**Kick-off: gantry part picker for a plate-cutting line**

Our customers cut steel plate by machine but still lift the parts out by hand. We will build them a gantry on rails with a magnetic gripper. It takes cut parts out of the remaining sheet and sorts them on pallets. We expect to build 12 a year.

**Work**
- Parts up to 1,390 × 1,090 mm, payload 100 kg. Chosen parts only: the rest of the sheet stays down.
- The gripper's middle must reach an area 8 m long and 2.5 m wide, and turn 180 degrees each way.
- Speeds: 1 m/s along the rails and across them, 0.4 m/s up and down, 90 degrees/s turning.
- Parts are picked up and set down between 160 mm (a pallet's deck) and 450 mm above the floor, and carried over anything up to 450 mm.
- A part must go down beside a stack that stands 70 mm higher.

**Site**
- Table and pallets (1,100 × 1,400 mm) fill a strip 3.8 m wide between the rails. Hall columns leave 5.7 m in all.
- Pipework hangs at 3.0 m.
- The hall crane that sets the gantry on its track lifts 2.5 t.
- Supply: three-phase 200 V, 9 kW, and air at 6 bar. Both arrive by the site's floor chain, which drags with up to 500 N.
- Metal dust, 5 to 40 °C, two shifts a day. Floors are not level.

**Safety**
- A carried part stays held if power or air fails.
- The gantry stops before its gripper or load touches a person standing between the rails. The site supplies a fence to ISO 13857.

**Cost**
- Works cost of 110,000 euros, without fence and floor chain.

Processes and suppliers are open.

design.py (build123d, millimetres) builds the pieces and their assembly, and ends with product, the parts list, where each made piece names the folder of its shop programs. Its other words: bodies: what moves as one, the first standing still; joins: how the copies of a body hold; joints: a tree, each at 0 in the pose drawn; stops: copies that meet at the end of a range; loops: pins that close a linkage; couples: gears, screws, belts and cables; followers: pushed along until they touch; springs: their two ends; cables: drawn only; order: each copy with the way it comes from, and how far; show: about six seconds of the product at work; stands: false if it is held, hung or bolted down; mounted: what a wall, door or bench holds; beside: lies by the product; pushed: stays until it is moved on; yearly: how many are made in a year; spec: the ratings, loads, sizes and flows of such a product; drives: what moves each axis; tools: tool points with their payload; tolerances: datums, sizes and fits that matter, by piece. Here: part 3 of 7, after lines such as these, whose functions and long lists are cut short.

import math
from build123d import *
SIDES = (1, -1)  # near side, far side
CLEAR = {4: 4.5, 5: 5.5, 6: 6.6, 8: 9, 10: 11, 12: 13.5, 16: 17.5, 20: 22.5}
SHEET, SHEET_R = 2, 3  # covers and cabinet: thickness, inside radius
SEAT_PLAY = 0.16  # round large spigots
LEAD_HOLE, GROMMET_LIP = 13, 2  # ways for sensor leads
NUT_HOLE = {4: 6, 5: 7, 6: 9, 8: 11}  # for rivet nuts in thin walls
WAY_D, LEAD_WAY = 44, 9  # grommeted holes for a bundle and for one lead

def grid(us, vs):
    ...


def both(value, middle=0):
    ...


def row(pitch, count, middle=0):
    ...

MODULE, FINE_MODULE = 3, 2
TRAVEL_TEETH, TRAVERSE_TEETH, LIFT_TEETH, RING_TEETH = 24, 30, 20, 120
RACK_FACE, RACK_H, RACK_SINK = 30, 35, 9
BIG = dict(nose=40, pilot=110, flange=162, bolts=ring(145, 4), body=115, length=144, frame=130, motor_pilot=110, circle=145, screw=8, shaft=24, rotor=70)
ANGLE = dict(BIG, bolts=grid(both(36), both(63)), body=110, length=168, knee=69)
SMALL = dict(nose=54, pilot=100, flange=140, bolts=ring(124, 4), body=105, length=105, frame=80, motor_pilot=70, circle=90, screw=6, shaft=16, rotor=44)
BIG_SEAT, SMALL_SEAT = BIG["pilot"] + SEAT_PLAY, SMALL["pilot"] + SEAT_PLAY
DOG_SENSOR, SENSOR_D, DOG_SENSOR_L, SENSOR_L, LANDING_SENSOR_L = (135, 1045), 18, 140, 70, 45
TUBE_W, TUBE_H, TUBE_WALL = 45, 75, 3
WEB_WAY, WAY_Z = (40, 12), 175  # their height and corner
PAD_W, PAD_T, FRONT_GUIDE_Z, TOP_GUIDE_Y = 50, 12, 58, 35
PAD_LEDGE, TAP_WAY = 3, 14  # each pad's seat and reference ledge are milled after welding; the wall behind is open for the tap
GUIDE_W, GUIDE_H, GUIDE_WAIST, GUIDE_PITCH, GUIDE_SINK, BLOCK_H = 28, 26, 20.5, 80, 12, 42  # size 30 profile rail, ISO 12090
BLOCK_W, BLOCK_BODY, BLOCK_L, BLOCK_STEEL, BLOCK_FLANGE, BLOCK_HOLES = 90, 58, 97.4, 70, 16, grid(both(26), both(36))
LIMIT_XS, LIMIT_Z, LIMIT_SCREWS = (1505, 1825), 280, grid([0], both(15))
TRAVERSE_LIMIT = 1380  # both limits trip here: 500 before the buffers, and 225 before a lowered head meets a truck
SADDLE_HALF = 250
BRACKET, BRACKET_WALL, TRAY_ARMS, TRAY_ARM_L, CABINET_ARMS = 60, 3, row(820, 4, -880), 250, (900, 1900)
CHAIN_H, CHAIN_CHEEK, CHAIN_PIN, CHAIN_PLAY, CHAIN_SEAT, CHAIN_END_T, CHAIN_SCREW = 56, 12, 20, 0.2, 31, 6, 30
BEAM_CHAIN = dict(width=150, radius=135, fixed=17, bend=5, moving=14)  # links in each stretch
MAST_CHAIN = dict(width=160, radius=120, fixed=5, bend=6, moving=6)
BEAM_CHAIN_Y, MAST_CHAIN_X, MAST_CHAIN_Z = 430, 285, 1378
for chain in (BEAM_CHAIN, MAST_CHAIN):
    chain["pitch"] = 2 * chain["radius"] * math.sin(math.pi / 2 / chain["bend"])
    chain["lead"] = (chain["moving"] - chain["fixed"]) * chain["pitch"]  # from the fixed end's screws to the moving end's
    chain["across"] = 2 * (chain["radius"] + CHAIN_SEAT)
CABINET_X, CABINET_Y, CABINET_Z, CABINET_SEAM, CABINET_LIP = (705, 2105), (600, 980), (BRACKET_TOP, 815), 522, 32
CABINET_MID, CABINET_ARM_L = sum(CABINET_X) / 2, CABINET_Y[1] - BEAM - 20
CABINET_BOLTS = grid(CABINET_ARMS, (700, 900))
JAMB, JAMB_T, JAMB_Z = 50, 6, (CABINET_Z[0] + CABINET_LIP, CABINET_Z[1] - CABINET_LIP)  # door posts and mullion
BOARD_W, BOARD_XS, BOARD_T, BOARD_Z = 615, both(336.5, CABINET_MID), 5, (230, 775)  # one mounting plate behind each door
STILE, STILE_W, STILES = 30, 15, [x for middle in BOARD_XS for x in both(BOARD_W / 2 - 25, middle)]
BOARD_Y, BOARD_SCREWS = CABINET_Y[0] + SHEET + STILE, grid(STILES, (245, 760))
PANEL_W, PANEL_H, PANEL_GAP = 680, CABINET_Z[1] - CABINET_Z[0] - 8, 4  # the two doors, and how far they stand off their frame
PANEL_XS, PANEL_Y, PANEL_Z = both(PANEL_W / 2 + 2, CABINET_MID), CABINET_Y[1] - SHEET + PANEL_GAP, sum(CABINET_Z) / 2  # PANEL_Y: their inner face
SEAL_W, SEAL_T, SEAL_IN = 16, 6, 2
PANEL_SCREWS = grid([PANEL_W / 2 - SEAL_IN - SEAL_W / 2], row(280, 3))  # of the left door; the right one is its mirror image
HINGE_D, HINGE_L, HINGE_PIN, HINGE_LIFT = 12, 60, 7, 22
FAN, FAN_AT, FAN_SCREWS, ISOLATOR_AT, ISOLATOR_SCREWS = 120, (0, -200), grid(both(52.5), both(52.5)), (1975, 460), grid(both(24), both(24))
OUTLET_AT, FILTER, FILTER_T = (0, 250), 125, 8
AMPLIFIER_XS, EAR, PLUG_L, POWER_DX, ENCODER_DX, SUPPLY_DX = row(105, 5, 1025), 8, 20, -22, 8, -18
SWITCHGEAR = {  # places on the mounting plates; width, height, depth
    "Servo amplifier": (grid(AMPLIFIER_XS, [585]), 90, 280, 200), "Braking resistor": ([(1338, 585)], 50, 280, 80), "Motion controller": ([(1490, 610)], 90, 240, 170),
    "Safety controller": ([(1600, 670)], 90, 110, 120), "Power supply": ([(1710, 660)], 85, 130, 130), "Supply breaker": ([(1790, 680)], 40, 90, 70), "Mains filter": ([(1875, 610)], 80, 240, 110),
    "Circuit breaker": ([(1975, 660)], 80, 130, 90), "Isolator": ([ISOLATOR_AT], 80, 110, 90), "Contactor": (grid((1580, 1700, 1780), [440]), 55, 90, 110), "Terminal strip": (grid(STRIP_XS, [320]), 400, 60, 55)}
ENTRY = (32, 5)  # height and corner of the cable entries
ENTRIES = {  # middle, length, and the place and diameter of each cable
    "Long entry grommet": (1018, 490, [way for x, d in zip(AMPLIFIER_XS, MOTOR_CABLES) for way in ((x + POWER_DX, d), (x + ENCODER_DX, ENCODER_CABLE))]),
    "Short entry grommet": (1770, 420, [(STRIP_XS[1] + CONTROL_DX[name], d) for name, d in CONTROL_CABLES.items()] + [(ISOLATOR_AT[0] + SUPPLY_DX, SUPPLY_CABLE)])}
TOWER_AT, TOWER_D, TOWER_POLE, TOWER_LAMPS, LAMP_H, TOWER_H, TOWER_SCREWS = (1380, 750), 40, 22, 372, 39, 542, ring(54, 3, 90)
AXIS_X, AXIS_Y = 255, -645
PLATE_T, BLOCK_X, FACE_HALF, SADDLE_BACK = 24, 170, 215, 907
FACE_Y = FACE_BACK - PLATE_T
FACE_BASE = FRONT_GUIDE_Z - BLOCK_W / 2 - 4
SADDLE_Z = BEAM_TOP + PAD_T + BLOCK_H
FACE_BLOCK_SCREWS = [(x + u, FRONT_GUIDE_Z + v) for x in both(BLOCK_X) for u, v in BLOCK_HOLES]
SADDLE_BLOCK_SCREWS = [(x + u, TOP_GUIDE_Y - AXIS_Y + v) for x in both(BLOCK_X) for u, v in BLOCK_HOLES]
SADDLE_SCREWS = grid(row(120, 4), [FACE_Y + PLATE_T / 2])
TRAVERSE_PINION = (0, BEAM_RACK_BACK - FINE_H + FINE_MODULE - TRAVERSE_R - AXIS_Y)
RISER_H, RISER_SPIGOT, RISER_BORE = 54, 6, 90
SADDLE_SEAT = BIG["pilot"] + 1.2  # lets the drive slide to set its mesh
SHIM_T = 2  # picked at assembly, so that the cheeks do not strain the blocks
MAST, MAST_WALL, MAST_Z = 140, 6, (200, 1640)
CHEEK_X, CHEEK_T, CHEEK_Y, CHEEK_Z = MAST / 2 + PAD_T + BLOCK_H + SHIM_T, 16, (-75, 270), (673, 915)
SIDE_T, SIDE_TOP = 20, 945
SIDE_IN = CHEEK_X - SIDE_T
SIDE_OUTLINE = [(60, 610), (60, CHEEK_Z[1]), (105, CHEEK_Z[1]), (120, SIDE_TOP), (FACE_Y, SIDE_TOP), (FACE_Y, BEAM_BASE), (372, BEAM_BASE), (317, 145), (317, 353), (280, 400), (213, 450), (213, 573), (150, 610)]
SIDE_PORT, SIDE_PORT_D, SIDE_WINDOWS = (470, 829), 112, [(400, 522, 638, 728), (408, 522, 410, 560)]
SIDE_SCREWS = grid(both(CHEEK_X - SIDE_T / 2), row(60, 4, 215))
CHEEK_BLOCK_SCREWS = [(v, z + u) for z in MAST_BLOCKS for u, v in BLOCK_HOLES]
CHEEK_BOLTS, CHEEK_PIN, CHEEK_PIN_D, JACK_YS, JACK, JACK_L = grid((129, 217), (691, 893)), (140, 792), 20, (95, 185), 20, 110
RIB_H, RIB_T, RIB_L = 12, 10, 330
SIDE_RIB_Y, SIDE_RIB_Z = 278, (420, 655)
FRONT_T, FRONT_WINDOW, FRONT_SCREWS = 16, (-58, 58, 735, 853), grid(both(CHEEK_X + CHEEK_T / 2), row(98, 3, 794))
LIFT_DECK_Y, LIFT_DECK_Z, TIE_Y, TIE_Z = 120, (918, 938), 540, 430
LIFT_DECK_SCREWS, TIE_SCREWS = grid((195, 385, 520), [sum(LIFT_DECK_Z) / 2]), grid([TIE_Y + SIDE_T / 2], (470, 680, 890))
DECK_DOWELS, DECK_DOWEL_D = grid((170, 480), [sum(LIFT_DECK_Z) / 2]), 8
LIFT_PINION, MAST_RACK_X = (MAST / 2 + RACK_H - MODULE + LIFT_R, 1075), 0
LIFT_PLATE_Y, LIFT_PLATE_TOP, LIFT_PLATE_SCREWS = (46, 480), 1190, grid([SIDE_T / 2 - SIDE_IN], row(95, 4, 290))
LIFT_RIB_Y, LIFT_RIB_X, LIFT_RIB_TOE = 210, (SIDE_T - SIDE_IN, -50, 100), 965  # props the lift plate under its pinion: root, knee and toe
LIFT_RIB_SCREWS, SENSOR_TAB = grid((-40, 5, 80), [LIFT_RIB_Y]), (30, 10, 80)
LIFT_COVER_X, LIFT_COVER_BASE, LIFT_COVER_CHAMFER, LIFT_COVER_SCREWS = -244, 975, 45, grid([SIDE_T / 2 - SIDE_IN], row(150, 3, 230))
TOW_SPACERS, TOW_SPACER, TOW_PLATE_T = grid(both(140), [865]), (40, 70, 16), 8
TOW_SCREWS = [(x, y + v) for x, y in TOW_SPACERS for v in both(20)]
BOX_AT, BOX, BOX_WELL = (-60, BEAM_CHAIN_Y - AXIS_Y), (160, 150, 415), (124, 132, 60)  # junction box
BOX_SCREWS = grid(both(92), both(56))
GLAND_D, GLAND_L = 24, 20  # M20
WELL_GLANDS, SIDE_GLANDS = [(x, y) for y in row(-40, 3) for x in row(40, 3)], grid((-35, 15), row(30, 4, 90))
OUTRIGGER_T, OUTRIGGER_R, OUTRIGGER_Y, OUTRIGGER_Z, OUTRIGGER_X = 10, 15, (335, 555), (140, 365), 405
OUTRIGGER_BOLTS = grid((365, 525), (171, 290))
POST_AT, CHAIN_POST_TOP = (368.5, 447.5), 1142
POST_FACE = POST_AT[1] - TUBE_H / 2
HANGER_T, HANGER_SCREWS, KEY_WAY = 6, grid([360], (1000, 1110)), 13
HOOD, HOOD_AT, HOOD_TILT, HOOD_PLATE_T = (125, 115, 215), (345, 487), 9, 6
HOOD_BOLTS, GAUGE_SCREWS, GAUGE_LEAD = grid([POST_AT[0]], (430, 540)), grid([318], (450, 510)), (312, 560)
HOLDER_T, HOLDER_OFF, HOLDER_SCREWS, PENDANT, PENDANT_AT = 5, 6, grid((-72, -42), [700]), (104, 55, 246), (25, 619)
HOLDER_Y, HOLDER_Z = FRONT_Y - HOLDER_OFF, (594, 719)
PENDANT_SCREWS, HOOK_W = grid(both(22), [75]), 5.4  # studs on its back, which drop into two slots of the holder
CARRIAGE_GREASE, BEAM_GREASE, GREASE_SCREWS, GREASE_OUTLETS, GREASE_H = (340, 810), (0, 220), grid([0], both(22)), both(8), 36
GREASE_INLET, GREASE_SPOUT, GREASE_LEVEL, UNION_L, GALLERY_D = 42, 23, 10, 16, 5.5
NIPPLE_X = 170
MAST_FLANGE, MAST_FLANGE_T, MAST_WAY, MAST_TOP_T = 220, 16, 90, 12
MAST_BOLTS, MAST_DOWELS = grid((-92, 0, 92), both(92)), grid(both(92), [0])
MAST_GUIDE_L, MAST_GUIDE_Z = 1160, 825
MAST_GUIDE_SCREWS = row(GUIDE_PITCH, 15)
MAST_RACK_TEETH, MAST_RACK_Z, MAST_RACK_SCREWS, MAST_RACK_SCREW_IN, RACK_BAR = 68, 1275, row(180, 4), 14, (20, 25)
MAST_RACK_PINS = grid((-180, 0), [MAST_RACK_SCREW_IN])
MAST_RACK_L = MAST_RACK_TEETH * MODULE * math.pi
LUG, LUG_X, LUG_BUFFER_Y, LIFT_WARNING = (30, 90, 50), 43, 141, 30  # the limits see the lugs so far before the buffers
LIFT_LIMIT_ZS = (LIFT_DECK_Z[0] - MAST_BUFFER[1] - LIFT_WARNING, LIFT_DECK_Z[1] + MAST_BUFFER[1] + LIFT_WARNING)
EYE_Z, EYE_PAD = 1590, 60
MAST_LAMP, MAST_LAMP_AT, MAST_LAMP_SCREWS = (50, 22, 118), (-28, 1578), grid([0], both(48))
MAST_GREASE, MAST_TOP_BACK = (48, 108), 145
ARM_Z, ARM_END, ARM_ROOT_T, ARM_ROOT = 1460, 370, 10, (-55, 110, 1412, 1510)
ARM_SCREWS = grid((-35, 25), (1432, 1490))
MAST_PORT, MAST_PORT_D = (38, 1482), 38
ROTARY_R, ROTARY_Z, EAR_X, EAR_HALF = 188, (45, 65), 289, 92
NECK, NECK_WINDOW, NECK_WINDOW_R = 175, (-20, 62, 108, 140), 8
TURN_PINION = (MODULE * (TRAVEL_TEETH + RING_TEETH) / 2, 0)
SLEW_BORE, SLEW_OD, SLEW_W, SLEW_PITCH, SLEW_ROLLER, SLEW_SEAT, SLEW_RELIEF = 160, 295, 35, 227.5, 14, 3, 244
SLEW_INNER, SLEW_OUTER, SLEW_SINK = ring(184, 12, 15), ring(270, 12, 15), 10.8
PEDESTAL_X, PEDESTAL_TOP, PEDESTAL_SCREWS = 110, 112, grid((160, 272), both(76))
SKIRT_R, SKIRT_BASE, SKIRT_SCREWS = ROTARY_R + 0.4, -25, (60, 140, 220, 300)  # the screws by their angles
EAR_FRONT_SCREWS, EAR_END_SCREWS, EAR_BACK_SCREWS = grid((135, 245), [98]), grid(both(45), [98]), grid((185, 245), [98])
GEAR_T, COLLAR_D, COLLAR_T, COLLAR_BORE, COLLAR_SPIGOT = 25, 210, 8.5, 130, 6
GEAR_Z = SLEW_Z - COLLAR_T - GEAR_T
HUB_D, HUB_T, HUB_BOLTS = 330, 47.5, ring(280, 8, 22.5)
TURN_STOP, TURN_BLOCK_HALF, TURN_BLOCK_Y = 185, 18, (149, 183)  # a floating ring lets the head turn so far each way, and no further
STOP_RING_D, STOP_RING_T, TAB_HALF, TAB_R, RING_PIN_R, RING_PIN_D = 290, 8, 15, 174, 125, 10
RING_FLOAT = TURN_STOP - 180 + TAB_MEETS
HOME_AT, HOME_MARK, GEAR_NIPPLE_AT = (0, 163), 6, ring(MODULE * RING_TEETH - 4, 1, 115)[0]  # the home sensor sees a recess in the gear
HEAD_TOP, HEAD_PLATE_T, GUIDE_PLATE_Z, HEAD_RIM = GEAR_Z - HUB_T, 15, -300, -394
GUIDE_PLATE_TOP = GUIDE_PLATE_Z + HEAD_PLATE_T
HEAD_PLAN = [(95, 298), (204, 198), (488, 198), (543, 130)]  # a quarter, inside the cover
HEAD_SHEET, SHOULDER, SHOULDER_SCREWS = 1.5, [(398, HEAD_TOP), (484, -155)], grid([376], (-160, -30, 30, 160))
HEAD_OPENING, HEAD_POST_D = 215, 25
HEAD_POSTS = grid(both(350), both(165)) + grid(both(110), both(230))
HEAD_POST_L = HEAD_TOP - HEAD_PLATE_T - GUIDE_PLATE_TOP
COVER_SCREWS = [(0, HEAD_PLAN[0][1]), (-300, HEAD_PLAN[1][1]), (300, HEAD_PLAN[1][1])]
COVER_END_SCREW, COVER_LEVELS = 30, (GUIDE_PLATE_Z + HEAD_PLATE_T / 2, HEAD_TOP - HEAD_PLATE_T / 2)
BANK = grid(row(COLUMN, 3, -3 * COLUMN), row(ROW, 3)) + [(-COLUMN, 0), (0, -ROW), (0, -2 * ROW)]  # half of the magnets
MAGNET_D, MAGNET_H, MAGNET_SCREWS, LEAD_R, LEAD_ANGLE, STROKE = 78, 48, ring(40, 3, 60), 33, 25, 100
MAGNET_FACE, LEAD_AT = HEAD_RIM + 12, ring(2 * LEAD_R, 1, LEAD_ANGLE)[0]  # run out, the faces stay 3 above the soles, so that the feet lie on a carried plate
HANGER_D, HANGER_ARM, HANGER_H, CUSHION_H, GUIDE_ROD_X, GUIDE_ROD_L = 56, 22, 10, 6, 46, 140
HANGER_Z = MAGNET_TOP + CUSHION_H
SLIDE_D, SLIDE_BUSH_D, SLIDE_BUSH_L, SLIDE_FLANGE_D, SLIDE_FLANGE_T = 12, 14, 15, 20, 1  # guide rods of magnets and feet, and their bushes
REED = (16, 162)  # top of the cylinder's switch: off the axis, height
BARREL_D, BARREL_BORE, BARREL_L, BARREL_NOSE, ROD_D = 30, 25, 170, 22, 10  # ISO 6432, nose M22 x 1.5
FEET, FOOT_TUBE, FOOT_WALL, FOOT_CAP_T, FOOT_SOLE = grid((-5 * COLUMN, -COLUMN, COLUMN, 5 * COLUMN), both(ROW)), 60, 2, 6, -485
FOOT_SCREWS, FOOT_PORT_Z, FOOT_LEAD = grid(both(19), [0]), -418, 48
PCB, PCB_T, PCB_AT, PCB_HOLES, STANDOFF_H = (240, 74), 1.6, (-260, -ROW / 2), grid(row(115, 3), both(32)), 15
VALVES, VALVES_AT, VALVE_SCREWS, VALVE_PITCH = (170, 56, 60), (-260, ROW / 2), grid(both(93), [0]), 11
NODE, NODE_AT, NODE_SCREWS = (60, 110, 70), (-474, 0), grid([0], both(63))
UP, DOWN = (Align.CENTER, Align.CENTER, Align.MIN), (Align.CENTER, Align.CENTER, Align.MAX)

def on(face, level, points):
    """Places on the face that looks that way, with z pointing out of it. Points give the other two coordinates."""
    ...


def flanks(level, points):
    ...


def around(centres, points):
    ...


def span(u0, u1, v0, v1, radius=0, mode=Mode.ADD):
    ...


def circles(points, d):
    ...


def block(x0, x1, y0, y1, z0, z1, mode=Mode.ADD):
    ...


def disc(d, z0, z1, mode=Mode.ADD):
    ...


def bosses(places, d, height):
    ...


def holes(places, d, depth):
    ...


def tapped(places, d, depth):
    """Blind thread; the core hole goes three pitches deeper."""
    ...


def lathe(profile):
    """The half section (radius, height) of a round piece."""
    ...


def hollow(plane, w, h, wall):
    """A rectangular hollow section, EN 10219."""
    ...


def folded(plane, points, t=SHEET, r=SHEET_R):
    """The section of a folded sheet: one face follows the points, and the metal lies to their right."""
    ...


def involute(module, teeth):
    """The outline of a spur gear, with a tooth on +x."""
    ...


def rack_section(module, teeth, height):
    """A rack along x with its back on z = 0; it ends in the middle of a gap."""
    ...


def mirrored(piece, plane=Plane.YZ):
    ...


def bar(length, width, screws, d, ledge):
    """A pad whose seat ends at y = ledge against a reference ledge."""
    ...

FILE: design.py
# ======== Cabinet

def make_cabinet_base():
    (x0, x1), (y0, y1), z0 = CABINET_X, CABINET_Y, CABINET_Z[0]
    with BuildPart() as part:
        walls = [(y0 + SHEET, CABINET_SEAM), (y0 + SHEET, z0 + SHEET), (y1 - 2 * SHEET, z0 + SHEET), (y1 - 2 * SHEET, z0 + CABINET_LIP)]
        extrude(folded(Plane.YZ.offset(x0 + SHEET), walls), amount=x1 - x0 - 2 * SHEET, dir=(1, 0, 0))
        holes(on("+z", z0 + SHEET, CABINET_BOLTS), CLEAR[8] + 2, SHEET)
        with BuildSketch(Plane.XZ.offset(-y0)):
            for x, length, _ in ENTRIES.values():
                span(*both(length / 2, x), *both(ENTRY[0] / 2, WAY_Z), ENTRY[1])
        extrude(amount=-SHEET, mode=Mode.SUBTRACT)
    return part.part


def make_cabinet_roof():
    (x0, x1), (y0, y1), z1 = CABINET_X, CABINET_Y, CABINET_Z[1]
    with BuildPart() as part:
        walls = [(y1 - 2 * SHEET, z1 - CABINET_LIP), (y1 - 2 * SHEET, z1 - SHEET), (y0 + SHEET, z1 - SHEET), (y0 + SHEET, CABINET_SEAM)]
        extrude(folded(Plane.YZ.offset(x0 + SHEET), walls), amount=x1 - x0 - 2 * SHEET, dir=(1, 0, 0))
        holes(on("+z", z1, around([TOWER_AT], TOWER_SCREWS)), NUT_HOLE[4], SHEET)
        holes(on("+z", z1, [TOWER_AT]), 14, SHEET)
    return part.part


def make_cabinet_end():
    with BuildPart() as part:
        with BuildSketch(Plane.YZ):
            span(CABINET_Y[0], CABINET_Y[1] - SHEET, *CABINET_Z, SHEET_R + SHEET)
        extrude(amount=SHEET / 2, both=True)
    return part.part


def make_door_post():
    with BuildPart() as part:
        block(*both(JAMB / 2), -JAMB_T, 0, *JAMB_Z)
    return part.part


def door_screws():
    return [(x - s * u, PANEL_Z + v) for x, s in zip(PANEL_XS, SIDES[::-1]) for u, v in PANEL_SCREWS]


def make_mullion():
    with BuildPart() as part:
        add(make_door_post())
        holes(on("+y", 0, [(x - CABINET_MID, z) for x, z in door_screws()]), 4, JAMB_T)
    return part.part


def make_stile():
    with BuildPart() as part:
        block(*both(STILE_W / 2), *both(STILE / 2), *BOARD_Z)
        tapped(on("+y", STILE / 2, sorted({(0, z) for _, z in BOARD_SCREWS})), 6, 14)
    return part.part


def switchgear_screws(name):
    places, _, height, _ = SWITCHGEAR[name]
    return around(places, grid([0], both(height / 2 + EAR)))


def mounting_plate(middle):
    own = lambda points: [(x, z) for x, z in points if abs(x - middle) < BOARD_W / 2]
    with BuildPart() as part:
        with BuildSketch(Plane.XZ):
            span(*both(BOARD_W / 2, middle), *BOARD_Z, 4)
            circles(own(BOARD_SCREWS), CLEAR[6] + 1)
            circles(own(p for name in SWITCHGEAR for p in switchgear_screws(name)), 5)
        extrude(amount=-BOARD_T)
    return part.part


def make_mounting_plate():
    return mounting_plate(BOARD_XS[0])


def make_control_plate():
    return mounting_plate(BOARD_XS[1])


def make_switchgear(name):
    _, w, h, depth = SWITCHGEAR[name]
    with BuildPart() as part:
        block(*both(w / 2), 0, depth, *both(h / 2))
        block(*both(w / 2 - 5), 0, 3, *both(h / 2 + 2 * EAR))
        block(*both(w / 2 - 8), depth, depth + PLUG_L, -h / 2 + 8, -h / 2 + 30)  # plug-in terminals
        if h > 200:
            with Locations(*[(x, 22, 0) for x in row(12, w // 12 - 1)]):  # cooling fins
                Box(5, 32, h, mode=Mode.SUBTRACT)
        holes(on("+y", 3, grid([0], both(h / 2 + EAR))), CLEAR[5], 3)
    return part.part


def louvres(x, z):
    for level in row(12, 8, z):
        span(*both(44, x), *both(3.5, level), 3, Mode.SUBTRACT)


def rear_panel(vent, screw_hole, s):
    with BuildSketch(Plane.XZ) as panel:
        RectangleRounded(PANEL_W, PANEL_H, 4)
        circles([(s * x, z) for x, z in PANEL_SCREWS], CLEAR[5] + 1)
        circles(around([vent], FAN_SCREWS), screw_hole)
        louvres(*vent)
    return panel.sketch


def make_fan_panel():  # the left door
    with BuildPart() as part:
        extrude(rear_panel(FAN_AT, CLEAR[4], 1), amount=SHEET)
    return part.part


def make_switch_panel():  # the right door
    handle = (ISOLATOR_AT[0] - PANEL_XS[1], ISOLATOR_AT[1] - PANEL_Z)
    with BuildPart() as part:
        extrude(rear_panel(OUTLET_AT, NUT_HOLE[4], -1), amount=SHEET)
        holes(on("+y", 0, around([handle], ISOLATOR_SCREWS)), CLEAR[4], SHEET)
        holes(on("+y", 0, [handle]), 30, SHEET)
    return part.part


def make_door_seal():
    with BuildPart() as part:
        with BuildSketch(Plane.XZ):
            Rectangle(PANEL_W - 2 * SEAL_IN, PANEL_H - 2 * SEAL_IN)
            Rectangle(PANEL_W - 2 * (SEAL_IN + SEAL_W), PANEL_H - 2 * (SEAL_IN + SEAL_W), mode=Mode.SUBTRACT)
            circles(PANEL_SCREWS, CLEAR[5])
        extrude(amount=SEAL_T / 2, both=True)
    return part.part


def make_hinge_half(s):  # the upper half for s = 1
    with BuildPart() as part:
        disc(HINGE_D, *sorted((s * 0.5, s * HINGE_L / 2)))
        fillet(part.edges().filter_by(GeomType.CIRCLE).sort_by(Axis.Z)[::s][-1], 4)
        if s > 0:
            disc(HINGE_PIN + 0.2, 0, HINGE_LIFT + 1, Mode.SUBTRACT)
        else:
            disc(HINGE_D - 1, -0.5, 0.5)  # brass ring
            disc(HINGE_PIN, 0.5, HINGE_LIFT)
    return part.part


def make_filter():  # keeps the cutting dust out
    with BuildPart() as part:
        with BuildSketch():
            RectangleRounded(FILTER, FILTER, 6)
            circles(FAN_SCREWS, CLEAR[4])
            louvres(0, 0)
        extrude(amount=FILTER_T)
    return part.part


def make_fan():
    with BuildPart() as part:
        with BuildSketch():
            RectangleRounded(FAN, FAN, 6)
            Circle(57, mode=Mode.SUBTRACT)
            Circle(24)
            with PolarLocations(40, 7):
                Rectangle(38, 9)
            circles(FAN_SCREWS, 4)
        extrude(amount=38)
    return part.part


def make_isolator():  # stays on the mounting plate; its shaft reaches into the handle
    with BuildPart() as part:
        add(make_switchgear("Isolator"))
        block(-3, 3, SWITCHGEAR["Isolator"][3], PANEL_Y - 12 - BOARD_Y - BOARD_T, -3, 3)
    return part.part


def make_isolator_handle():  # its coupling holds the door shut while the switch is on
    with BuildPart() as part:
        block(-32, 32, -32, 32, 0, 14)
        block(-8, 8, -30, 30, 14, 36)
        disc(28, -SHEET - 20, 0)
        disc(14, -SHEET - 20, -4, Mode.SUBTRACT)
        holes(on("-z", 0, ISOLATOR_SCREWS), 4, 12)
    return part.part


def make_tower():
    with BuildPart() as part:
        revolve(lathe([(0, 0), (35, 0), (35, 5), (16, 5), (14, 22), (TOWER_POLE / 2, 22), (TOWER_POLE / 2, 285), (TOWER_D / 2, 292), (TOWER_D / 2, TOWER_LAMPS), (6, TOWER_LAMPS),
                       (6, TOWER_LAMPS + 3 * LAMP_H), (TOWER_D / 2, TOWER_LAMPS + 3 * LAMP_H), (TOWER_D / 2, TOWER_H - 3), (TOWER_D / 2 - 3, TOWER_H), (0, TOWER_H)]), Axis.Z)
        holes(on("+z", 5, TOWER_SCREWS), CLEAR[4], 5)
    return part.part


def make_tower_lamp():
    with BuildPart() as part:
        disc(TOWER_D, 0, LAMP_H)
        disc(12, 0, LAMP_H, Mode.SUBTRACT)
    return part.part


# ======== Carriage

def galleries():
    """Two drillings that lead the grease from the nipple to the union in the face plate's edge: mouth and depth."""
    return [(*on("-z", FACE_BASE, [(NIPPLE_X, 0)]), FRONT_GUIDE_Z - FACE_BASE + 5), (*on("+x", FACE_HALF, [(0, FRONT_GUIDE_Z)]), FACE_HALF - NIPPLE_X + 5)]


def make_face_plate():
    with BuildPart() as part:
        with BuildSketch(Plane.XZ):
            span(*both(FACE_HALF), FACE_BASE, SADDLE_Z)
            circles(FACE_BLOCK_SCREWS, CLEAR[10])
            circles(SIDE_SCREWS, CLEAR[12])
            circles(around([BEAM_GREASE], GREASE_SCREWS), 6)
        extrude(amount=PLATE_T / 2, both=True)
        tapped(on("+z", SADDLE_Z, [(x, 0) for x, _ in SADDLE_SCREWS]), 12, 24)
        for mouth, depth in galleries():
            tapped([mouth], 8, 12)
            holes([mouth], GALLERY_D, depth)
    return part.part


def make_saddle():
    with BuildPart() as part:
        with BuildSketch():
            span(*both(SADDLE_HALF), FACE_Y, SADDLE_BACK + 5, 5)
            circles(SADDLE_BLOCK_SCREWS, CLEAR[10])
            circles(SADDLE_SCREWS, CLEAR[12])
            circles([TRAVERSE_PINION], SADDLE_SEAT)
            circles(around([TRAVERSE_PINION], BIG["bolts"]) + TOW_SCREWS, 8)
        extrude(amount=PLATE_T)
    return part.part


def make_riser():
    r, pilot, seat = BIG["flange"] / 2, BIG["pilot"] / 2, BIG_SEAT / 2
    with BuildPart() as part:
        revolve(lathe([(RISER_BORE / 2, -RISER_SPIGOT), (pilot - 1, -RISER_SPIGOT), (pilot, 1 - RISER_SPIGOT), (pilot, 0), (r, 0), (r, RISER_H),
                       (seat + 1, RISER_H), (seat, RISER_H - 1), (seat, RISER_H - BIG["nose"] - 2), (RISER_BORE / 2, RISER_H - BIG["nose"] - 2)]), Axis.Z)
        holes(on("+z", RISER_H, BIG["bolts"]), CLEAR[8], RISER_H)
    return part.part


def make_carriage_side():
    with BuildPart() as part:
        with BuildSketch(Plane.YZ):
            Polygon(*SIDE_OUTLINE, align=None)
            fillet(vertices().sort_by_distance((213, 573, 0))[0], 50)
            circles([SIDE_PORT], SIDE_PORT_D)
            for window in SIDE_WINDOWS:
                span(*window, 10, Mode.SUBTRACT)
            circles(CHEEK_BOLTS + OUTRIGGER_BOLTS, 12)
            circles([CHEEK_PIN], CHEEK_PIN_D)
            circles(DECK_DOWELS, DECK_DOWEL_D)
            circles(LIFT_DECK_SCREWS + TIE_SCREWS, CLEAR[10])
            circles(around([CARRIAGE_GREASE], GREASE_SCREWS), 6)
        extrude(amount=SIDE_T / 2, both=True)
        tapped(on("+y", FACE_Y, sorted({(0, z) for _, z in SIDE_SCREWS})), 12, 24)
    return part.part


def make_side_rib():
    with BuildPart() as part:
        block(*both(RIB_T / 2), *both(RIB_H / 2, SIDE_RIB_Y), *SIDE_RIB_Z)
    return part.part


def make_lift_deck():
    with BuildPart() as part:
        with BuildSketch():
            span(*both(SIDE_IN), LIFT_DECK_Y, FACE_Y)
            circles(LIFT_PLATE_SCREWS + LIFT_RIB_SCREWS, CLEAR[12])
            span(-45, 45, 230, 470, 30, Mode.SUBTRACT)
        extrude(amount=SIDE_T / 2, both=True)
        tapped([p for s in SIDES for p in on("+x" if s > 0 else "-x", s * SIDE_IN, [(y, 0) for y, _ in LIFT_DECK_SCREWS])], 10, 22)
        holes(flanks(SIDE_IN, [(y, 0) for y, _ in DECK_DOWELS]), DECK_DOWEL_D, 24)
    return part.part


def make_sensor_tab():
    with BuildPart() as part:
        Box(*SENSOR_TAB, align=DOWN)
        holes(on("+y", SENSOR_TAB[1] / 2, [(0, LIFT_LIMIT_ZS[0] - LIFT_DECK_Z[0])]), SENSOR_D, SENSOR_TAB[1])
    return part.part


def make_tie_plate():
    with BuildPart() as part:
        with BuildSketch(Plane.XZ):
            span(*both(SIDE_IN), TIE_Z, LIFT_DECK_Z[0] - 2)
            span(-55, 55, TIE_Z + 70, LIFT_DECK_Z[0] - 70, 40, Mode.SUBTRACT)
        extrude(amount=SIDE_T / 2, both=True)
        tapped([p for s in SIDES for p in on("+x" if s > 0 else "-x", s * SIDE_IN, [(0, z) for _, z in TIE_SCREWS])], 10, 22)
    return part.part


LIFT_BOLTS = around([LIFT_PINION], ANGLE["bolts"])


def make_lift_plate():
    (y0, y1), base = LIFT_PLATE_Y, LIFT_DECK_Z[1]
    with BuildPart() as part:
        with BuildSketch(Plane.YZ):
            Polygon((LIFT_DECK_Y, base), (y1, base), (y1, LIFT_PLATE_TOP), (y0, LIFT_PLATE_TOP), (y0, LIFT_COVER_BASE), align=None)
            fillet(vertices().sort_by_distance((y1, LIFT_PLATE_TOP, 0))[0], 60)
            circles([LIFT_PINION], BIG_SEAT)
            circles(LIFT_BOLTS, 8)
        extrude(amount=SIDE_T / 2, both=True)
        tapped(on("-z", base, [(0, y) for _, y in LIFT_PLATE_SCREWS]), 12, 26)
        tapped(on("+z", LIFT_PLATE_TOP, [(0, y) for _, y in LIFT_COVER_SCREWS]), 6, 12)
    return part.part


def make_lift_rib():
    (root, knee, toe), base, top = LIFT_RIB_X, LIFT_DECK_Z[1], LIFT_PLATE_TOP - 5
    with BuildPart() as part:
        with BuildSketch(Plane.XZ):
            Polygon((root, base), (toe, base), (toe, LIFT_RIB_TOE), (knee, top), (root, top), align=None)
            circles([(LUG_X, LIFT_LIMIT_ZS[1])], SENSOR_D)
        extrude(amount=SIDE_T / 2, both=True)
        tapped(on("-z", base, [(x, 0) for x, _ in LIFT_RIB_SCREWS]), 12, 26)
    return part.part


LIFT_COVER = [(SIDE_T - SIDE_IN, LIFT_PLATE_TOP), (LIFT_COVER_X + LIFT_COVER_CHAMFER, LIFT_PLATE_TOP), (LIFT_COVER_X, LIFT_PLATE_TOP - LIFT_COVER_CHAMFER), (LIFT_COVER_X, LIFT_COVER_BASE)]


def make_lift_cover():
    with BuildPart() as part:
        extrude(folded(Plane.XZ.offset(-LIFT_PLATE_Y[0]), LIFT_COVER), amount=LIFT_PLATE_Y[1] - LIFT_PLATE_Y[0] - 60, dir=(0, 1, 0))
        holes(on("+z", LIFT_PLATE_TOP + SHEET, LIFT_COVER_SCREWS), CLEAR[6], SHEET)
    return part.part


def make_lift_cover_front():
    (x0, z0), (x1, _), (x2, z2), (_, z3) = LIFT_COVER
    with BuildPart() as part:
        with BuildSketch(Plane.XZ):
            Polygon((x0, z0 + SHEET), (x1 - 1, z0 + SHEET), (x2 - SHEET, z2 + 1), (x2 - SHEET, z3), (x0, z3), align=None)
        extrude(amount=SHEET)
    return part.part


def make_cheek():
    with BuildPart() as part:
        with BuildSketch(Plane.YZ):
            span(*CHEEK_Y, *CHEEK_Z)
            circles(CHEEK_BLOCK_SCREWS, CLEAR[10])
            circles(CHEEK_BOLTS, CLEAR[12] + 1.5)
            with Locations(CHEEK_PIN):
                SlotOverall(CHEEK_PIN_D + 8, CHEEK_PIN_D + 1, mode=Mode.SUBTRACT)
            with Locations((-20, CHEEK_PIN[1])):  # reach to the grease nipples
                SlotOverall(44, 16, rotation=90, mode=Mode.SUBTRACT)
        extrude(amount=CHEEK_T / 2, both=True)
        tapped(on("-y", CHEEK_Y[0], sorted({(0, z) for _, z in FRONT_SCREWS})), 8, 16)
    return part.part


def make_block_shim():
    with BuildPart() as part:
        with BuildSketch():
            RectangleRounded(BLOCK_STEEL, BLOCK_W, 2)
            circles(BLOCK_HOLES, CLEAR[10])
        extrude(amount=SHIM_T)
    return part.part


def make_cheek_rib():
    with BuildPart() as part:
        Box(RIB_T, RIB_L, RIB_H)
    return part.part


def make_jack_block():
    with BuildPart() as part:
        Box(JACK, JACK, JACK_L)
        holes(on("+y", JACK / 2, [(0, 0)]), 8, JACK)
    return part.part


def make_front_plate():
    with BuildPart() as part:
        with BuildSketch(Plane.XZ):
            span(*both(CHEEK_X + CHEEK_T + 3), *CHEEK_Z, 3)
            span(*FRONT_WINDOW, 8, Mode.SUBTRACT)
            circles(FRONT_SCREWS, CLEAR[8])
            circles(HOLDER_SCREWS, 6)
        extrude(amount=FRONT_T)
    return part.part


def make_pendant_holder():
    x, z = PENDANT_AT
    with BuildPart() as part:
        with BuildSketch(Plane.XZ):
            span(-88, x + 40, *HOLDER_Z, 6)
            circles(HOLDER_SCREWS, CLEAR[6])
            for u, v in around([PENDANT_AT], PENDANT_SCREWS):  # open above, with a lead-in
                circles([(u, v + 0.2)], HOOK_W)
                span(*both(HOOK_W / 2, u), v + 0.2, HOLDER_Z[1], 0, Mode.SUBTRACT)
                Polygon((u, HOLDER_Z[1] - 9), (u + 9, HOLDER_Z[1]), (u - 9, HOLDER_Z[1]), align=None, mode=Mode.SUBTRACT)
            with Locations((-55, z + 35)):
                SlotOverall(40, 14, mode=Mode.SUBTRACT)
        extrude(amount=HOLDER_T)
    return part.part


def make_pendant():
    w, depth, h = PENDANT
    with BuildPart() as part:
        with BuildSketch(Plane.XZ):
            Polygon((-w / 2 + 6, -h / 2), (w / 2 - 6, -h / 2), (w / 2, h / 2 - 60), (w / 2, h / 2), (-w / 2, h / 2), (-w / 2, h / 2 - 60), align=None)
            fillet(vertices(), 10)
        extrude(amount=depth)
        fillet(part.faces().sort_by(Axis.Y)[0].edges(), 6)
        block(-33, 33, -depth, 2 - depth, -56, 66, Mode.SUBTRACT)
        bosses(on("-y", -depth, [(-28, h / 2 - 28)]), 18, 8)  # key switch
        holes(on("+y", 0, PENDANT_SCREWS), 4, 10)
    return part.part


def make_keypad():
    depth = PENDANT[1]
    with BuildPart() as part:
        block(-33, 33, -depth, 2 - depth, -56, 66)
        with Locations(*[(x, -depth, z) for x, z in grid(row(20, 3), row(19, 6, 5))]):
            Box(15, 2, 14)
    return part.part


def make_button_collar():
    with BuildPart() as part:
        disc(50, 0, 2)
    return part.part


def make_tow_spacer():
    with BuildPart() as part:
        Box(*TOW_SPACER, align=UP)
        holes(on("+z", TOW_SPACER[2], [(0, y - TOW_SPACERS[0][1]) for _, y in TOW_SCREWS[:2]]), CLEAR[8], TOW_SPACER[2])
    return part.part


TOW_CHAIN_SCREWS = grid([TRAY_ARMS[-1] + BEAM_CHAIN["lead"] - AXIS_X], both(CHAIN_SCREW, BOX_AT[1]))


def make_tow_plate():  # its edge trips the traverse limit, and covers that switch until it reaches the final one
    edge = LIMIT_XS[0] - TRAVERSE_LIMIT
    with BuildPart() as part:
        with BuildSketch():
            Polygon((-200, 830), (-110, 830), (-110, 925), (70, 925), (110, 885), (110, 830), (165, 830), (165, 900), (edge, 940), (edge, 1015), (55, 1085), (55, 1165), (-200, 1165), align=None)
            fillet(vertices(), 8)
            span(*both(BOX_WELL[0] / 2, BOX_AT[0]), *both(BOX_WELL[1] / 2, BOX_AT[1]), 6, Mode.SUBTRACT)
            circles(TOW_SCREWS, CLEAR[8])
            circles(TOW_CHAIN_SCREWS, 6)
            circles(around([BOX_AT], BOX_SCREWS), 6)
        extrude(amount=TOW_PLATE_T)
    return part.part


def make_junction_box():
    w, depth, h = BOX
    with BuildPart() as part:
        Box(w, depth, h, align=UP)
        fillet(part.edges().filter_by(Axis.Z), 6)
        block(*both(w / 2 + 22), *both(depth / 2 - 8), 0, 3)
        block(*both(w / 2), depth / 2 - 8, depth / 2 - 7, 10, h, Mode.SUBTRACT)  # seam of the lid, which is at the back and takes no cable
        block(*both(w / 2 - 2), depth / 2 - 8, depth / 2 - 7, 10, h - 2)
        Box(*BOX_WELL, align=UP, mode=Mode.SUBTRACT)
        bosses(on("-z", BOX_WELL[2], WELL_GLANDS) + on("+x", w / 2, SIDE_GLANDS), GLAND_D, GLAND_L)
        holes(on("+z", 3, BOX_SCREWS), CLEAR[6], 3)
    return part.part


def make_outrigger():
    (y0, y1), (z0, z1) = OUTRIGGER_Y, OUTRIGGER_Z
    with BuildPart() as part:
        extrude(folded(Plane.XZ.offset(-y0), [(CHEEK_X, z0), (CHEEK_X, z1), (OUTRIGGER_X, z1)], OUTRIGGER_T, OUTRIGGER_R), amount=y1 - y0, dir=(0, 1, 0))
        with BuildSketch(Plane.XY.offset(z1)):
            Polygon((200, y0), (OUTRIGGER_X, y0), (OUTRIGGER_X, POST_FACE - 12), (260, POST_FACE - 12), align=None)
            with Locations(POST_AT):  # vents the post
                Circle(7)
        extrude(amount=-OUTRIGGER_T, mode=Mode.SUBTRACT)
        holes(on("+x", CHEEK_X + OUTRIGGER_T, OUTRIGGER_BOLTS), CLEAR[12], OUTRIGGER_T)
    return part.part

def make_chain_post():
    with BuildPart() as part:
        extrude(hollow(Plane.XY.offset(OUTRIGGER_Z[1]), TUBE_W, TUBE_H, TUBE_WALL), amount=CHAIN_POST_TOP - OUTRIGGER_Z[1])
        screws = [(x - POST_AT[0], z) for x, z in HANGER_SCREWS + HOOD_BOLTS]
        holes(on("-y", -TUBE_H / 2, screws), CLEAR[6], TUBE_WALL)
        holes(on("+y", TUBE_H / 2, screws), KEY_WAY, TUBE_WALL)  # the screws sit inside, and clamp one wall only
    return part.part


def make_chain_hanger():
    with BuildPart() as part:
        with BuildSketch(Plane.XZ):
            span(325, 372, 970, MAST_CHAIN_Z)
            span(205, 372, MAST_CHAIN_Z - 25, MAST_CHAIN_Z + 60)
            fillet(vertices(), 5)
            circles(HANGER_SCREWS + grid(both(CHAIN_SCREW, MAST_CHAIN_X), [MAST_CHAIN_Z]), 6)
        extrude(amount=HANGER_T)
    return part.part


def make_hood_plate():
    with BuildPart() as part:
        with BuildSketch(Plane.XZ):
            with Locations(HOOD_AT):
                Rectangle(HOOD[0], HOOD[2], rotation=-HOOD_TILT)
            circles(HOOD_BOLTS, 6)
            circles(GAUGE_SCREWS, CLEAR[5] + 1)
            circles([GAUGE_LEAD], LEAD_HOLE)
        extrude(amount=HOOD_PLATE_T)
    return part.part


HOOD_HALF, HOOD_DEPTH, HOOD_TOP = HOOD[0] / 2 - SHEET, HOOD[1] - SHEET, HOOD[2] / 2 - SHEET  # inside


def make_hood():  # open below; its back edges lie on y = 0
    w, depth, h, relief = HOOD_HALF, HOOD_DEPTH, HOOD_TOP, SHEET_R + 1
    with BuildPart() as part:
        extrude(folded(Plane.XY.offset(-h - SHEET), [(-w - SHEET, -depth), (w, -depth), (w, 0)]), amount=2 * h + SHEET - relief, dir=(0, 0, 1))
        extrude(folded(Plane.YZ.offset(-w - SHEET), [(0, h), (-depth, h), (-depth, 0)]), amount=2 * w + SHEET - relief, dir=(1, 0, 0))
    return part.part


def make_hood_side():  # welded in, as the brake can't fold so deep a channel
    with BuildPart() as part:
        with BuildSketch(Plane.YZ.offset(-HOOD_HALF)):
            span(-HOOD_DEPTH, 0, -HOOD_TOP - SHEET, HOOD_TOP)
            fillet(vertices().sort_by_distance((-HOOD_DEPTH, HOOD_TOP, 0))[0], SHEET_R)
        extrude(amount=-SHEET)
    return part.part


def make_distance_sensor():
    with BuildPart() as part:
        block(-20, 20, -70, 0, -48, 48)
        bosses(on("-z", -48, [(0, -20), (0, -50)]), 20, 4)
        holes(on("+y", 0, grid([0], both(30))), 5, 10)
    return part.part


# ======== Mast

def make_mast_tube():
    half = MAST / 2
    with BuildPart() as part:
        extrude(hollow(Plane.XY.offset(MAST_Z[0]), MAST, MAST, MAST_WALL), amount=MAST_Z[1] - MAST_Z[0])
        holes(on("+x", half, [(0, EYE_Z)]), 14, MAST)
        holes(on("+x", half, ARM_SCREWS), 6, MAST_WALL)
        holes(flanks(half, [(0, MAST_GUIDE_Z + z) for z in MAST_GUIDE_SCREWS]), TAP_WAY, MAST_WALL)
        holes(on("+y", half, [MAST_PORT]), MAST_PORT_D, MAST_WALL)
        holes(on("-y", -half, around([MAST_LAMP_AT], MAST_LAMP_SCREWS)), 5, MAST_WALL)
        holes(on("-y", -half, [MAST_LAMP_AT]), LEAD_HOLE, MAST_WALL)
    return part.part


def make_mast_guide_pad():
    return bar(MAST_GUIDE_L, PAD_W, grid(MAST_GUIDE_SCREWS, [0]), 8, -GUIDE_W / 2)


def make_rack_bar():
    with BuildPart() as part:
        block(-RACK_BAR[0], 0, 0, RACK_BAR[1], *both(MAST_RACK_L / 2))
        holes(on("+x", 0, grid([MAST_RACK_SCREW_IN], MAST_RACK_SCREWS)), 8, RACK_BAR[0])
        holes(on("+x", 0, [(y, z) for z, y in MAST_RACK_PINS]), 10, RACK_BAR[0])
    return part.part


def make_lift_rack():
    with BuildPart() as part:
        extrude(rack_section(MODULE, MAST_RACK_TEETH, RACK_H).moved(Pos(0, -RACK_FACE / 2)), amount=RACK_FACE, dir=(0, 1, 0), clean=False)
        places = on("+y", RACK_FACE / 2, grid(MAST_RACK_SCREWS, [MAST_RACK_SCREW_IN]))
        holes(places, CLEAR[8], RACK_FACE)
        holes(places, 14, RACK_SINK)
        holes(on("+y", RACK_FACE / 2, MAST_RACK_PINS), 10, RACK_FACE)
    return part.part


def mast_flange(bolt):
    with BuildSketch() as flange:
        RectangleRounded(MAST_FLANGE, MAST_FLANGE, 8)
        Circle(MAST_WAY / 2, mode=Mode.SUBTRACT)
        circles(MAST_BOLTS, bolt)
        circles(MAST_DOWELS, 10)
    return flange.sketch


def make_mast_flange():
    with BuildPart() as part:
        extrude(mast_flange(CLEAR[12]), amount=-MAST_FLANGE_T)
    return part.part


def make_neck_flange():
    with BuildPart() as part:
        extrude(mast_flange(12), amount=-MAST_FLANGE_T)
    return part.part


def make_mast_top():
    with BuildPart() as part:
        with BuildSketch():
            span(*both(MAST / 2), -MAST / 2, MAST_TOP_BACK, 2 * MAST_WALL)
            circles(around([MAST_GREASE], GREASE_SCREWS), 6)
        extrude(amount=MAST_TOP_T)
    return part.part


def make_eye_pad():
    with BuildPart() as part:
        with BuildSketch():
            RectangleRounded(EYE_PAD, EYE_PAD, 5)
            Circle(6, mode=Mode.SUBTRACT)
        extrude(amount=PAD_T)
    return part.part


def make_stop_lug():
    with BuildPart() as part:
        block(*both(LUG[0] / 2), 0, LUG[1], -LUG[2], 0)
        tapped(on("+z", 0, [(0, LUG_BUFFER_Y - MAST / 2)]), 8, 22)
    return part.part


def make_mast_lamp():
    w, depth, h = MAST_LAMP
    with BuildPart() as part:
        block(*both(w / 2), -depth, 0, *both(h / 2))
        fillet(part.faces().sort_by(Axis.Y)[0].edges(), 5)
        holes(on("-y", -depth, MAST_LAMP_SCREWS), CLEAR[5], depth)
        holes(on("-y", -depth, MAST_LAMP_SCREWS), 10, depth - 6)
    return part.part


def make_arm_root():
    with BuildPart() as part:
        with BuildSketch(Plane.YZ):
            span(*ARM_ROOT, 5)
            circles(ARM_SCREWS, CLEAR[6])
        extrude(amount=ARM_ROOT_T)
    return part.part


def make_chain_arm():
    start = MAST / 2 + ARM_ROOT_T
    with BuildPart() as part:
        extrude(hollow(Plane.YZ.offset(start), TUBE_W, TUBE_H, TUBE_WALL), amount=ARM_END - start)
        holes(on("+y", TUBE_W / 2, grid(both(CHAIN_SCREW, MAST_CHAIN_X), [MAST_CHAIN_Z + MAST_CHAIN["lead"] - ARM_Z])), NUT_HOLE[6], TUBE_WALL)
    return part.part


# ======== Rotary unit

def make_neck():
    with BuildPart() as part:
        extrude(hollow(Plane.XY, NECK, NECK, MAST_WALL), amount=MAST_Z[0] - 2 * MAST_FLANGE_T - ROTARY_Z[1])
        with BuildSketch(Plane.YZ.offset(NECK / 2)):
            span(*NECK_WINDOW[:2], *(z - ROTARY_Z[1] for z in NECK_WINDOW[2:]), NECK_WINDOW_R)  # to guide the cables into the bearing
        extrude(amount=-MAST_WALL, mode=Mode.SUBTRACT)
    return part.part


def radial(r, z, angles):
    return [Rot(0, 0, a) * Pos(r, 0, z) * Rot(0, 90, 0) for a in angles]


def make_rotary_plate():
    z0, z1 = ROTARY_Z
    with BuildPart() as part:
        with BuildSketch(Plane.XY.offset(z0)):
            Circle(ROTARY_R)
            span(0, EAR_X, *both(EAR_HALF), 6)
            Circle(MAST_WAY / 2, mode=Mode.SUBTRACT)
            circles([TURN_PINION], SMALL_SEAT)
            circles(SLEW_OUTER, 10)
            circles([*PEDESTAL_SCREWS, GEAR_NIPPLE_AT], 8)
            circles([HOME_AT], SENSOR_D)
        extrude(amount=z1 - z0)
        disc(SLEW_OD + SEAT_PLAY, z0, z0 + SLEW_SEAT, Mode.SUBTRACT)
        disc(SLEW_RELIEF, z0, z0 + SLEW_SEAT + 2, Mode.SUBTRACT)
        tapped(radial(ROTARY_R, (z0 + z1) / 2, SKIRT_SCREWS), 5, 10)
    return part.part


def pinion_skirt_screws(out):
    return on("-y", -EAR_HALF - out, EAR_FRONT_SCREWS) + on("+y", EAR_HALF + out, EAR_BACK_SCREWS) + on("+x", EAR_X + out, EAR_END_SCREWS)


def make_pedestal():
    z0, z1 = ROTARY_Z[1], PEDESTAL_TOP
    with BuildPart() as part:
        with BuildSketch(Plane.XY.offset(z0)):
            span(PEDESTAL_X, EAR_X, *both(EAR_HALF), 6)
            circles([TURN_PINION], SMALL_SEAT)
            circles(PEDESTAL_SCREWS, CLEAR[8])
        extrude(amount=z1 - z0)
        tapped(on("+z", z1, around([TURN_PINION], SMALL["bolts"])), 8, 18)
        tapped(pinion_skirt_screws(0), 5, 10)
    return part.part


SKIRT_GAP = math.degrees(math.asin((EAR_HALF + SHEET + 1) / ROTARY_R))


def make_gear_skirt():
    with BuildPart() as part:
        with BuildSketch(Plane.XZ):
            span(SKIRT_R, SKIRT_R + SHEET, SKIRT_BASE, ROTARY_Z[1])
        revolve(axis=Axis.Z, revolution_arc=360 - 2 * SKIRT_GAP)
        holes(radial(SKIRT_R + SHEET, sum(ROTARY_Z) / 2, [a - SKIRT_GAP for a in SKIRT_SCREWS]), CLEAR[5] + 1, SHEET + 1)
    return part.part


def make_pinion_skirt():
    root = math.sqrt(ROTARY_R ** 2 - EAR_HALF ** 2) + 1.5
    with BuildPart() as part:
        walls = [(PEDESTAL_X, -EAR_HALF), (EAR_X, -EAR_HALF), (EAR_X, EAR_HALF), (root, EAR_HALF)]
        extrude(folded(Plane.XY.offset(SKIRT_BASE), walls), amount=PEDESTAL_TOP - SKIRT_BASE, dir=(0, 0, 1))
        block(PEDESTAL_X, root, 0, -EAR_HALF - SHEET, SKIRT_BASE, ROTARY_Z[1] + 1, Mode.SUBTRACT)
        holes(pinion_skirt_screws(SHEET), CLEAR[5] + 1, SHEET)
    return part.part


def make_ring_gear():
    with BuildPart() as part:
        extrude(involute(MODULE, RING_TEETH), amount=GEAR_T, dir=(0, 0, 1))
        disc(SLEW_BORE, 0, GEAR_T, Mode.SUBTRACT)
        holes(on("+z", GEAR_T, SLEW_INNER), CLEAR[10], GEAR_T)
        holes(on("+z", GEAR_T, [(0, -RING_PIN_R)]), RING_PIN_D, GEAR_T)
        holes(on("+z", GEAR_T, [HOME_AT]), SENSOR_D, HOME_MARK)
    return part.part


def make_stop_ring():  # floats between gear and bearing; its tab meets the block, and the gear's pin then runs to the end of the slot
    play = 0.6
    half = RING_FLOAT - math.degrees(play / RING_PIN_R)
    with BuildPart() as part:
        with BuildSketch():
            Circle(STOP_RING_D / 2)
            span(*both(TAB_HALF), -TAB_R, 0)
            Circle(COLLAR_D / 2 + 0.3, mode=Mode.SUBTRACT)
            with BuildLine(mode=Mode.PRIVATE) as way:
                CenterArc((0, 0), RING_PIN_R, -90 - half, 2 * half)
            SlotArc(way.edge(), RING_PIN_D + 2 * play, mode=Mode.SUBTRACT)
        extrude(amount=STOP_RING_T)
    return part.part


def make_turn_block():
    z0, z1 = GEAR_Z + GEAR_T + 1, ROTARY_Z[0]
    with BuildPart() as part:
        block(*both(TURN_BLOCK_HALF), *TURN_BLOCK_Y, z0, z1)
        holes(on("+z", z1, [HOME_AT]), SENSOR_D + 1, z1 - z0)
    return part.part


def make_bearing_collar():  # centres gear and hub in the bearing
    r, low, high = (SLEW_BORE - SEAT_PLAY) / 2, -GEAR_T - COLLAR_SPIGOT, COLLAR_T + COLLAR_SPIGOT
    with BuildPart() as part:
        revolve(lathe([(COLLAR_BORE / 2, low), (r - 1, low), (r, low + 1), (r, 0), (COLLAR_D / 2, 0), (COLLAR_D / 2, COLLAR_T), (r, COLLAR_T), (r, high - 1), (r - 1, high), (COLLAR_BORE / 2, high)]), Axis.Z)
        holes(on("+z", COLLAR_T, SLEW_INNER), CLEAR[10], COLLAR_T)
    return part.part


def make_hub():
    with BuildPart() as part:
        disc(HUB_D, 0, HUB_T)
        disc(SLEW_BORE, 0, HUB_T, Mode.SUBTRACT)
        holes(on("-z", 0, SLEW_INNER), CLEAR[10], HUB_T)
        tapped(on("-z", 0, HUB_BOLTS), 10, 22)
    return part.part


# ======== Head

def half_turned(points):
    return list(points) + [(-x, -y) for x, y in points]


MAGNETS = half_turned(BANK)
HEAD_FRONT = [(-x, -y) for x, y in HEAD_PLAN[::-1]] + [(x, -y) for x, y in HEAD_PLAN]


def cover_screws(out, turn=0):
    """The screws of the front cover, on its inside (out = 0) or its outside."""
    low, high = COVER_LEVELS
    places = [p for x, y in COVER_SCREWS for p in on("-y", -y - out, grid([x], (low, high)))]
    places += on("+x", HEAD_PLAN[-1][0] + out, [(-COVER_END_SCREW, low)]) + on("-x", -HEAD_PLAN[-1][0] - out, [(-COVER_END_SCREW, low)])
    return [Rot(0, 0, turn) * p for p in places]


def make_head_top():
    z0 = HEAD_TOP - HEAD_PLATE_T
    with BuildPart() as part:
        with BuildSketch(Plane.XY.offset(z0)):
            Polygon(*half_turned(HEAD_FRONT), align=None)
            span(*both(SHOULDER[0][0] - 4), *both(HEAD_PLAN[0][1] + 1), 0, Mode.INTERSECT)
            fillet(vertices(), SHEET_R)
            Circle(HEAD_OPENING / 2, mode=Mode.SUBTRACT)
            circles(HUB_BOLTS + HEAD_POSTS, CLEAR[10])
            circles(half_turned(SHOULDER_SCREWS), 5)
        extrude(amount=HEAD_PLATE_T)
        tapped([p for turn in (0, 180) for p in cover_screws(0, turn) if p.position.Z > z0], 5, 12)
    return part.part


def make_guide_plate():
    with BuildPart() as part:
        with BuildSketch(Plane.XY.offset(GUIDE_PLATE_Z)):
            Polygon(*half_turned(HEAD_FRONT), align=None)
            fillet(vertices(), SHEET_R)
            circles(MAGNETS, BARREL_NOSE)
            circles(half_turned(around(BANK, [LEAD_AT])) + [(x, y - math.copysign(FOOT_LEAD, y)) for x, y in FEET], LEAD_WAY)
            circles(half_turned(around(BANK, [(GUIDE_ROD_X, 0)])) + around(FEET, FOOT_SCREWS), SLIDE_BUSH_D)
            circles(HEAD_POSTS, CLEAR[10])
            circles(half_turned(around([PCB_AT], PCB_HOLES)), 4)
            circles(half_turned(around([VALVES_AT], VALVE_SCREWS)) + around([NODE_AT], NODE_SCREWS), 5)
        extrude(amount=HEAD_PLATE_T)
        tapped([p for turn in (0, 180) for p in cover_screws(0, turn) if p.position.Z < GUIDE_PLATE_TOP], 5, 12)
    return part.part


def make_head_post():
    with BuildPart() as part:
        disc(HEAD_POST_D, 0, HEAD_POST_L)
        tapped(on("+z", HEAD_POST_L, [(0, 0)]) + on("-z", 0, [(0, 0)]), 10, 22)
    return part.part


def make_head_cover():
    end, (x0, z0), (x1, z1) = HEAD_PLAN[-1][0], *SHOULDER
    with BuildPart() as part:
        extrude(folded(Plane.XY.offset(HEAD_RIM), [(-end, -0.5), *HEAD_FRONT, (end, -0.5)], HEAD_SHEET), amount=HEAD_TOP - HEAD_RIM, dir=(0, 0, 1))
        with BuildSketch(Plane.XZ):
            Polygon((x0 - 3, z0), (x1 - 2, z1 - 1), (end + 5, z1 - 1), (end + 5, z0), align=None)
            mirror(about=Plane.YZ)
        extrude(amount=HEAD_PLAN[0][1] + 5, mode=Mode.SUBTRACT)
        holes(cover_screws(HEAD_SHEET), CLEAR[5] + 1.5, HEAD_SHEET)
    return part.part


def make_head_shoulder():  # half of a shoulder, from the seam to the front
    (x1, y1), (x2, y2), z1 = *HEAD_PLAN[2:], SHOULDER[1][1]
    with BuildPart() as part:
        extrude(folded(Plane.XZ.offset(0.5), [(x2 + HEAD_SHEET, z1), SHOULDER[1], SHOULDER[0], (360, HEAD_TOP)], HEAD_SHEET), amount=y1 + HEAD_SHEET - 0.5, dir=(0, -1, 0))
        with BuildSketch(Plane.XY.offset(z1)):
            Polygon((x1 + 2, -y1 - HEAD_SHEET), (x2 + HEAD_SHEET, -y1 - HEAD_SHEET), (x2 + HEAD_SHEET, -y2), align=None)
        extrude(amount=HEAD_SHEET, mode=Mode.SUBTRACT)
        holes(on("+z", HEAD_TOP + HEAD_SHEET, SHOULDER_SCREWS), CLEAR[5] + 1, HEAD_SHEET)
    return part.part


def make_mirrored_shoulder():
    return mirrored(make_head_shoulder(), Plane.XZ)


def make_barrel():  # origin on the guide plate
    with BuildPart() as part:
        with BuildSketch():
            RegularPolygon(BARREL_D / 2, 6, major_radius=False, rotation=30)
        extrude(amount=20)
        disc(BARREL_D - 2, 20, BARREL_L)
        disc(BARREL_NOSE, -HEAD_PLATE_T, 0)
        bosses(on("-x", -BARREL_D / 2, [(0, 10)]), 9, 4)  # push-in port
        block(-3, 3, *both(3, REED[0]), REED[1] - 22, REED[1])
        disc(ROD_D + 0.05, -HEAD_PLATE_T, 30, Mode.SUBTRACT)
        disc(BARREL_BORE, 30, 45 + STROKE, Mode.SUBTRACT)
    return part.part


ROD_END = HANGER_Z - GUIDE_PLATE_TOP


def make_piston_rod():
    with BuildPart() as part:
        disc(ROD_D, ROD_END, 30 + STROKE)
        disc(BARREL_BORE - 0.1, 30 + STROKE, 45 + STROKE)
    return part.part
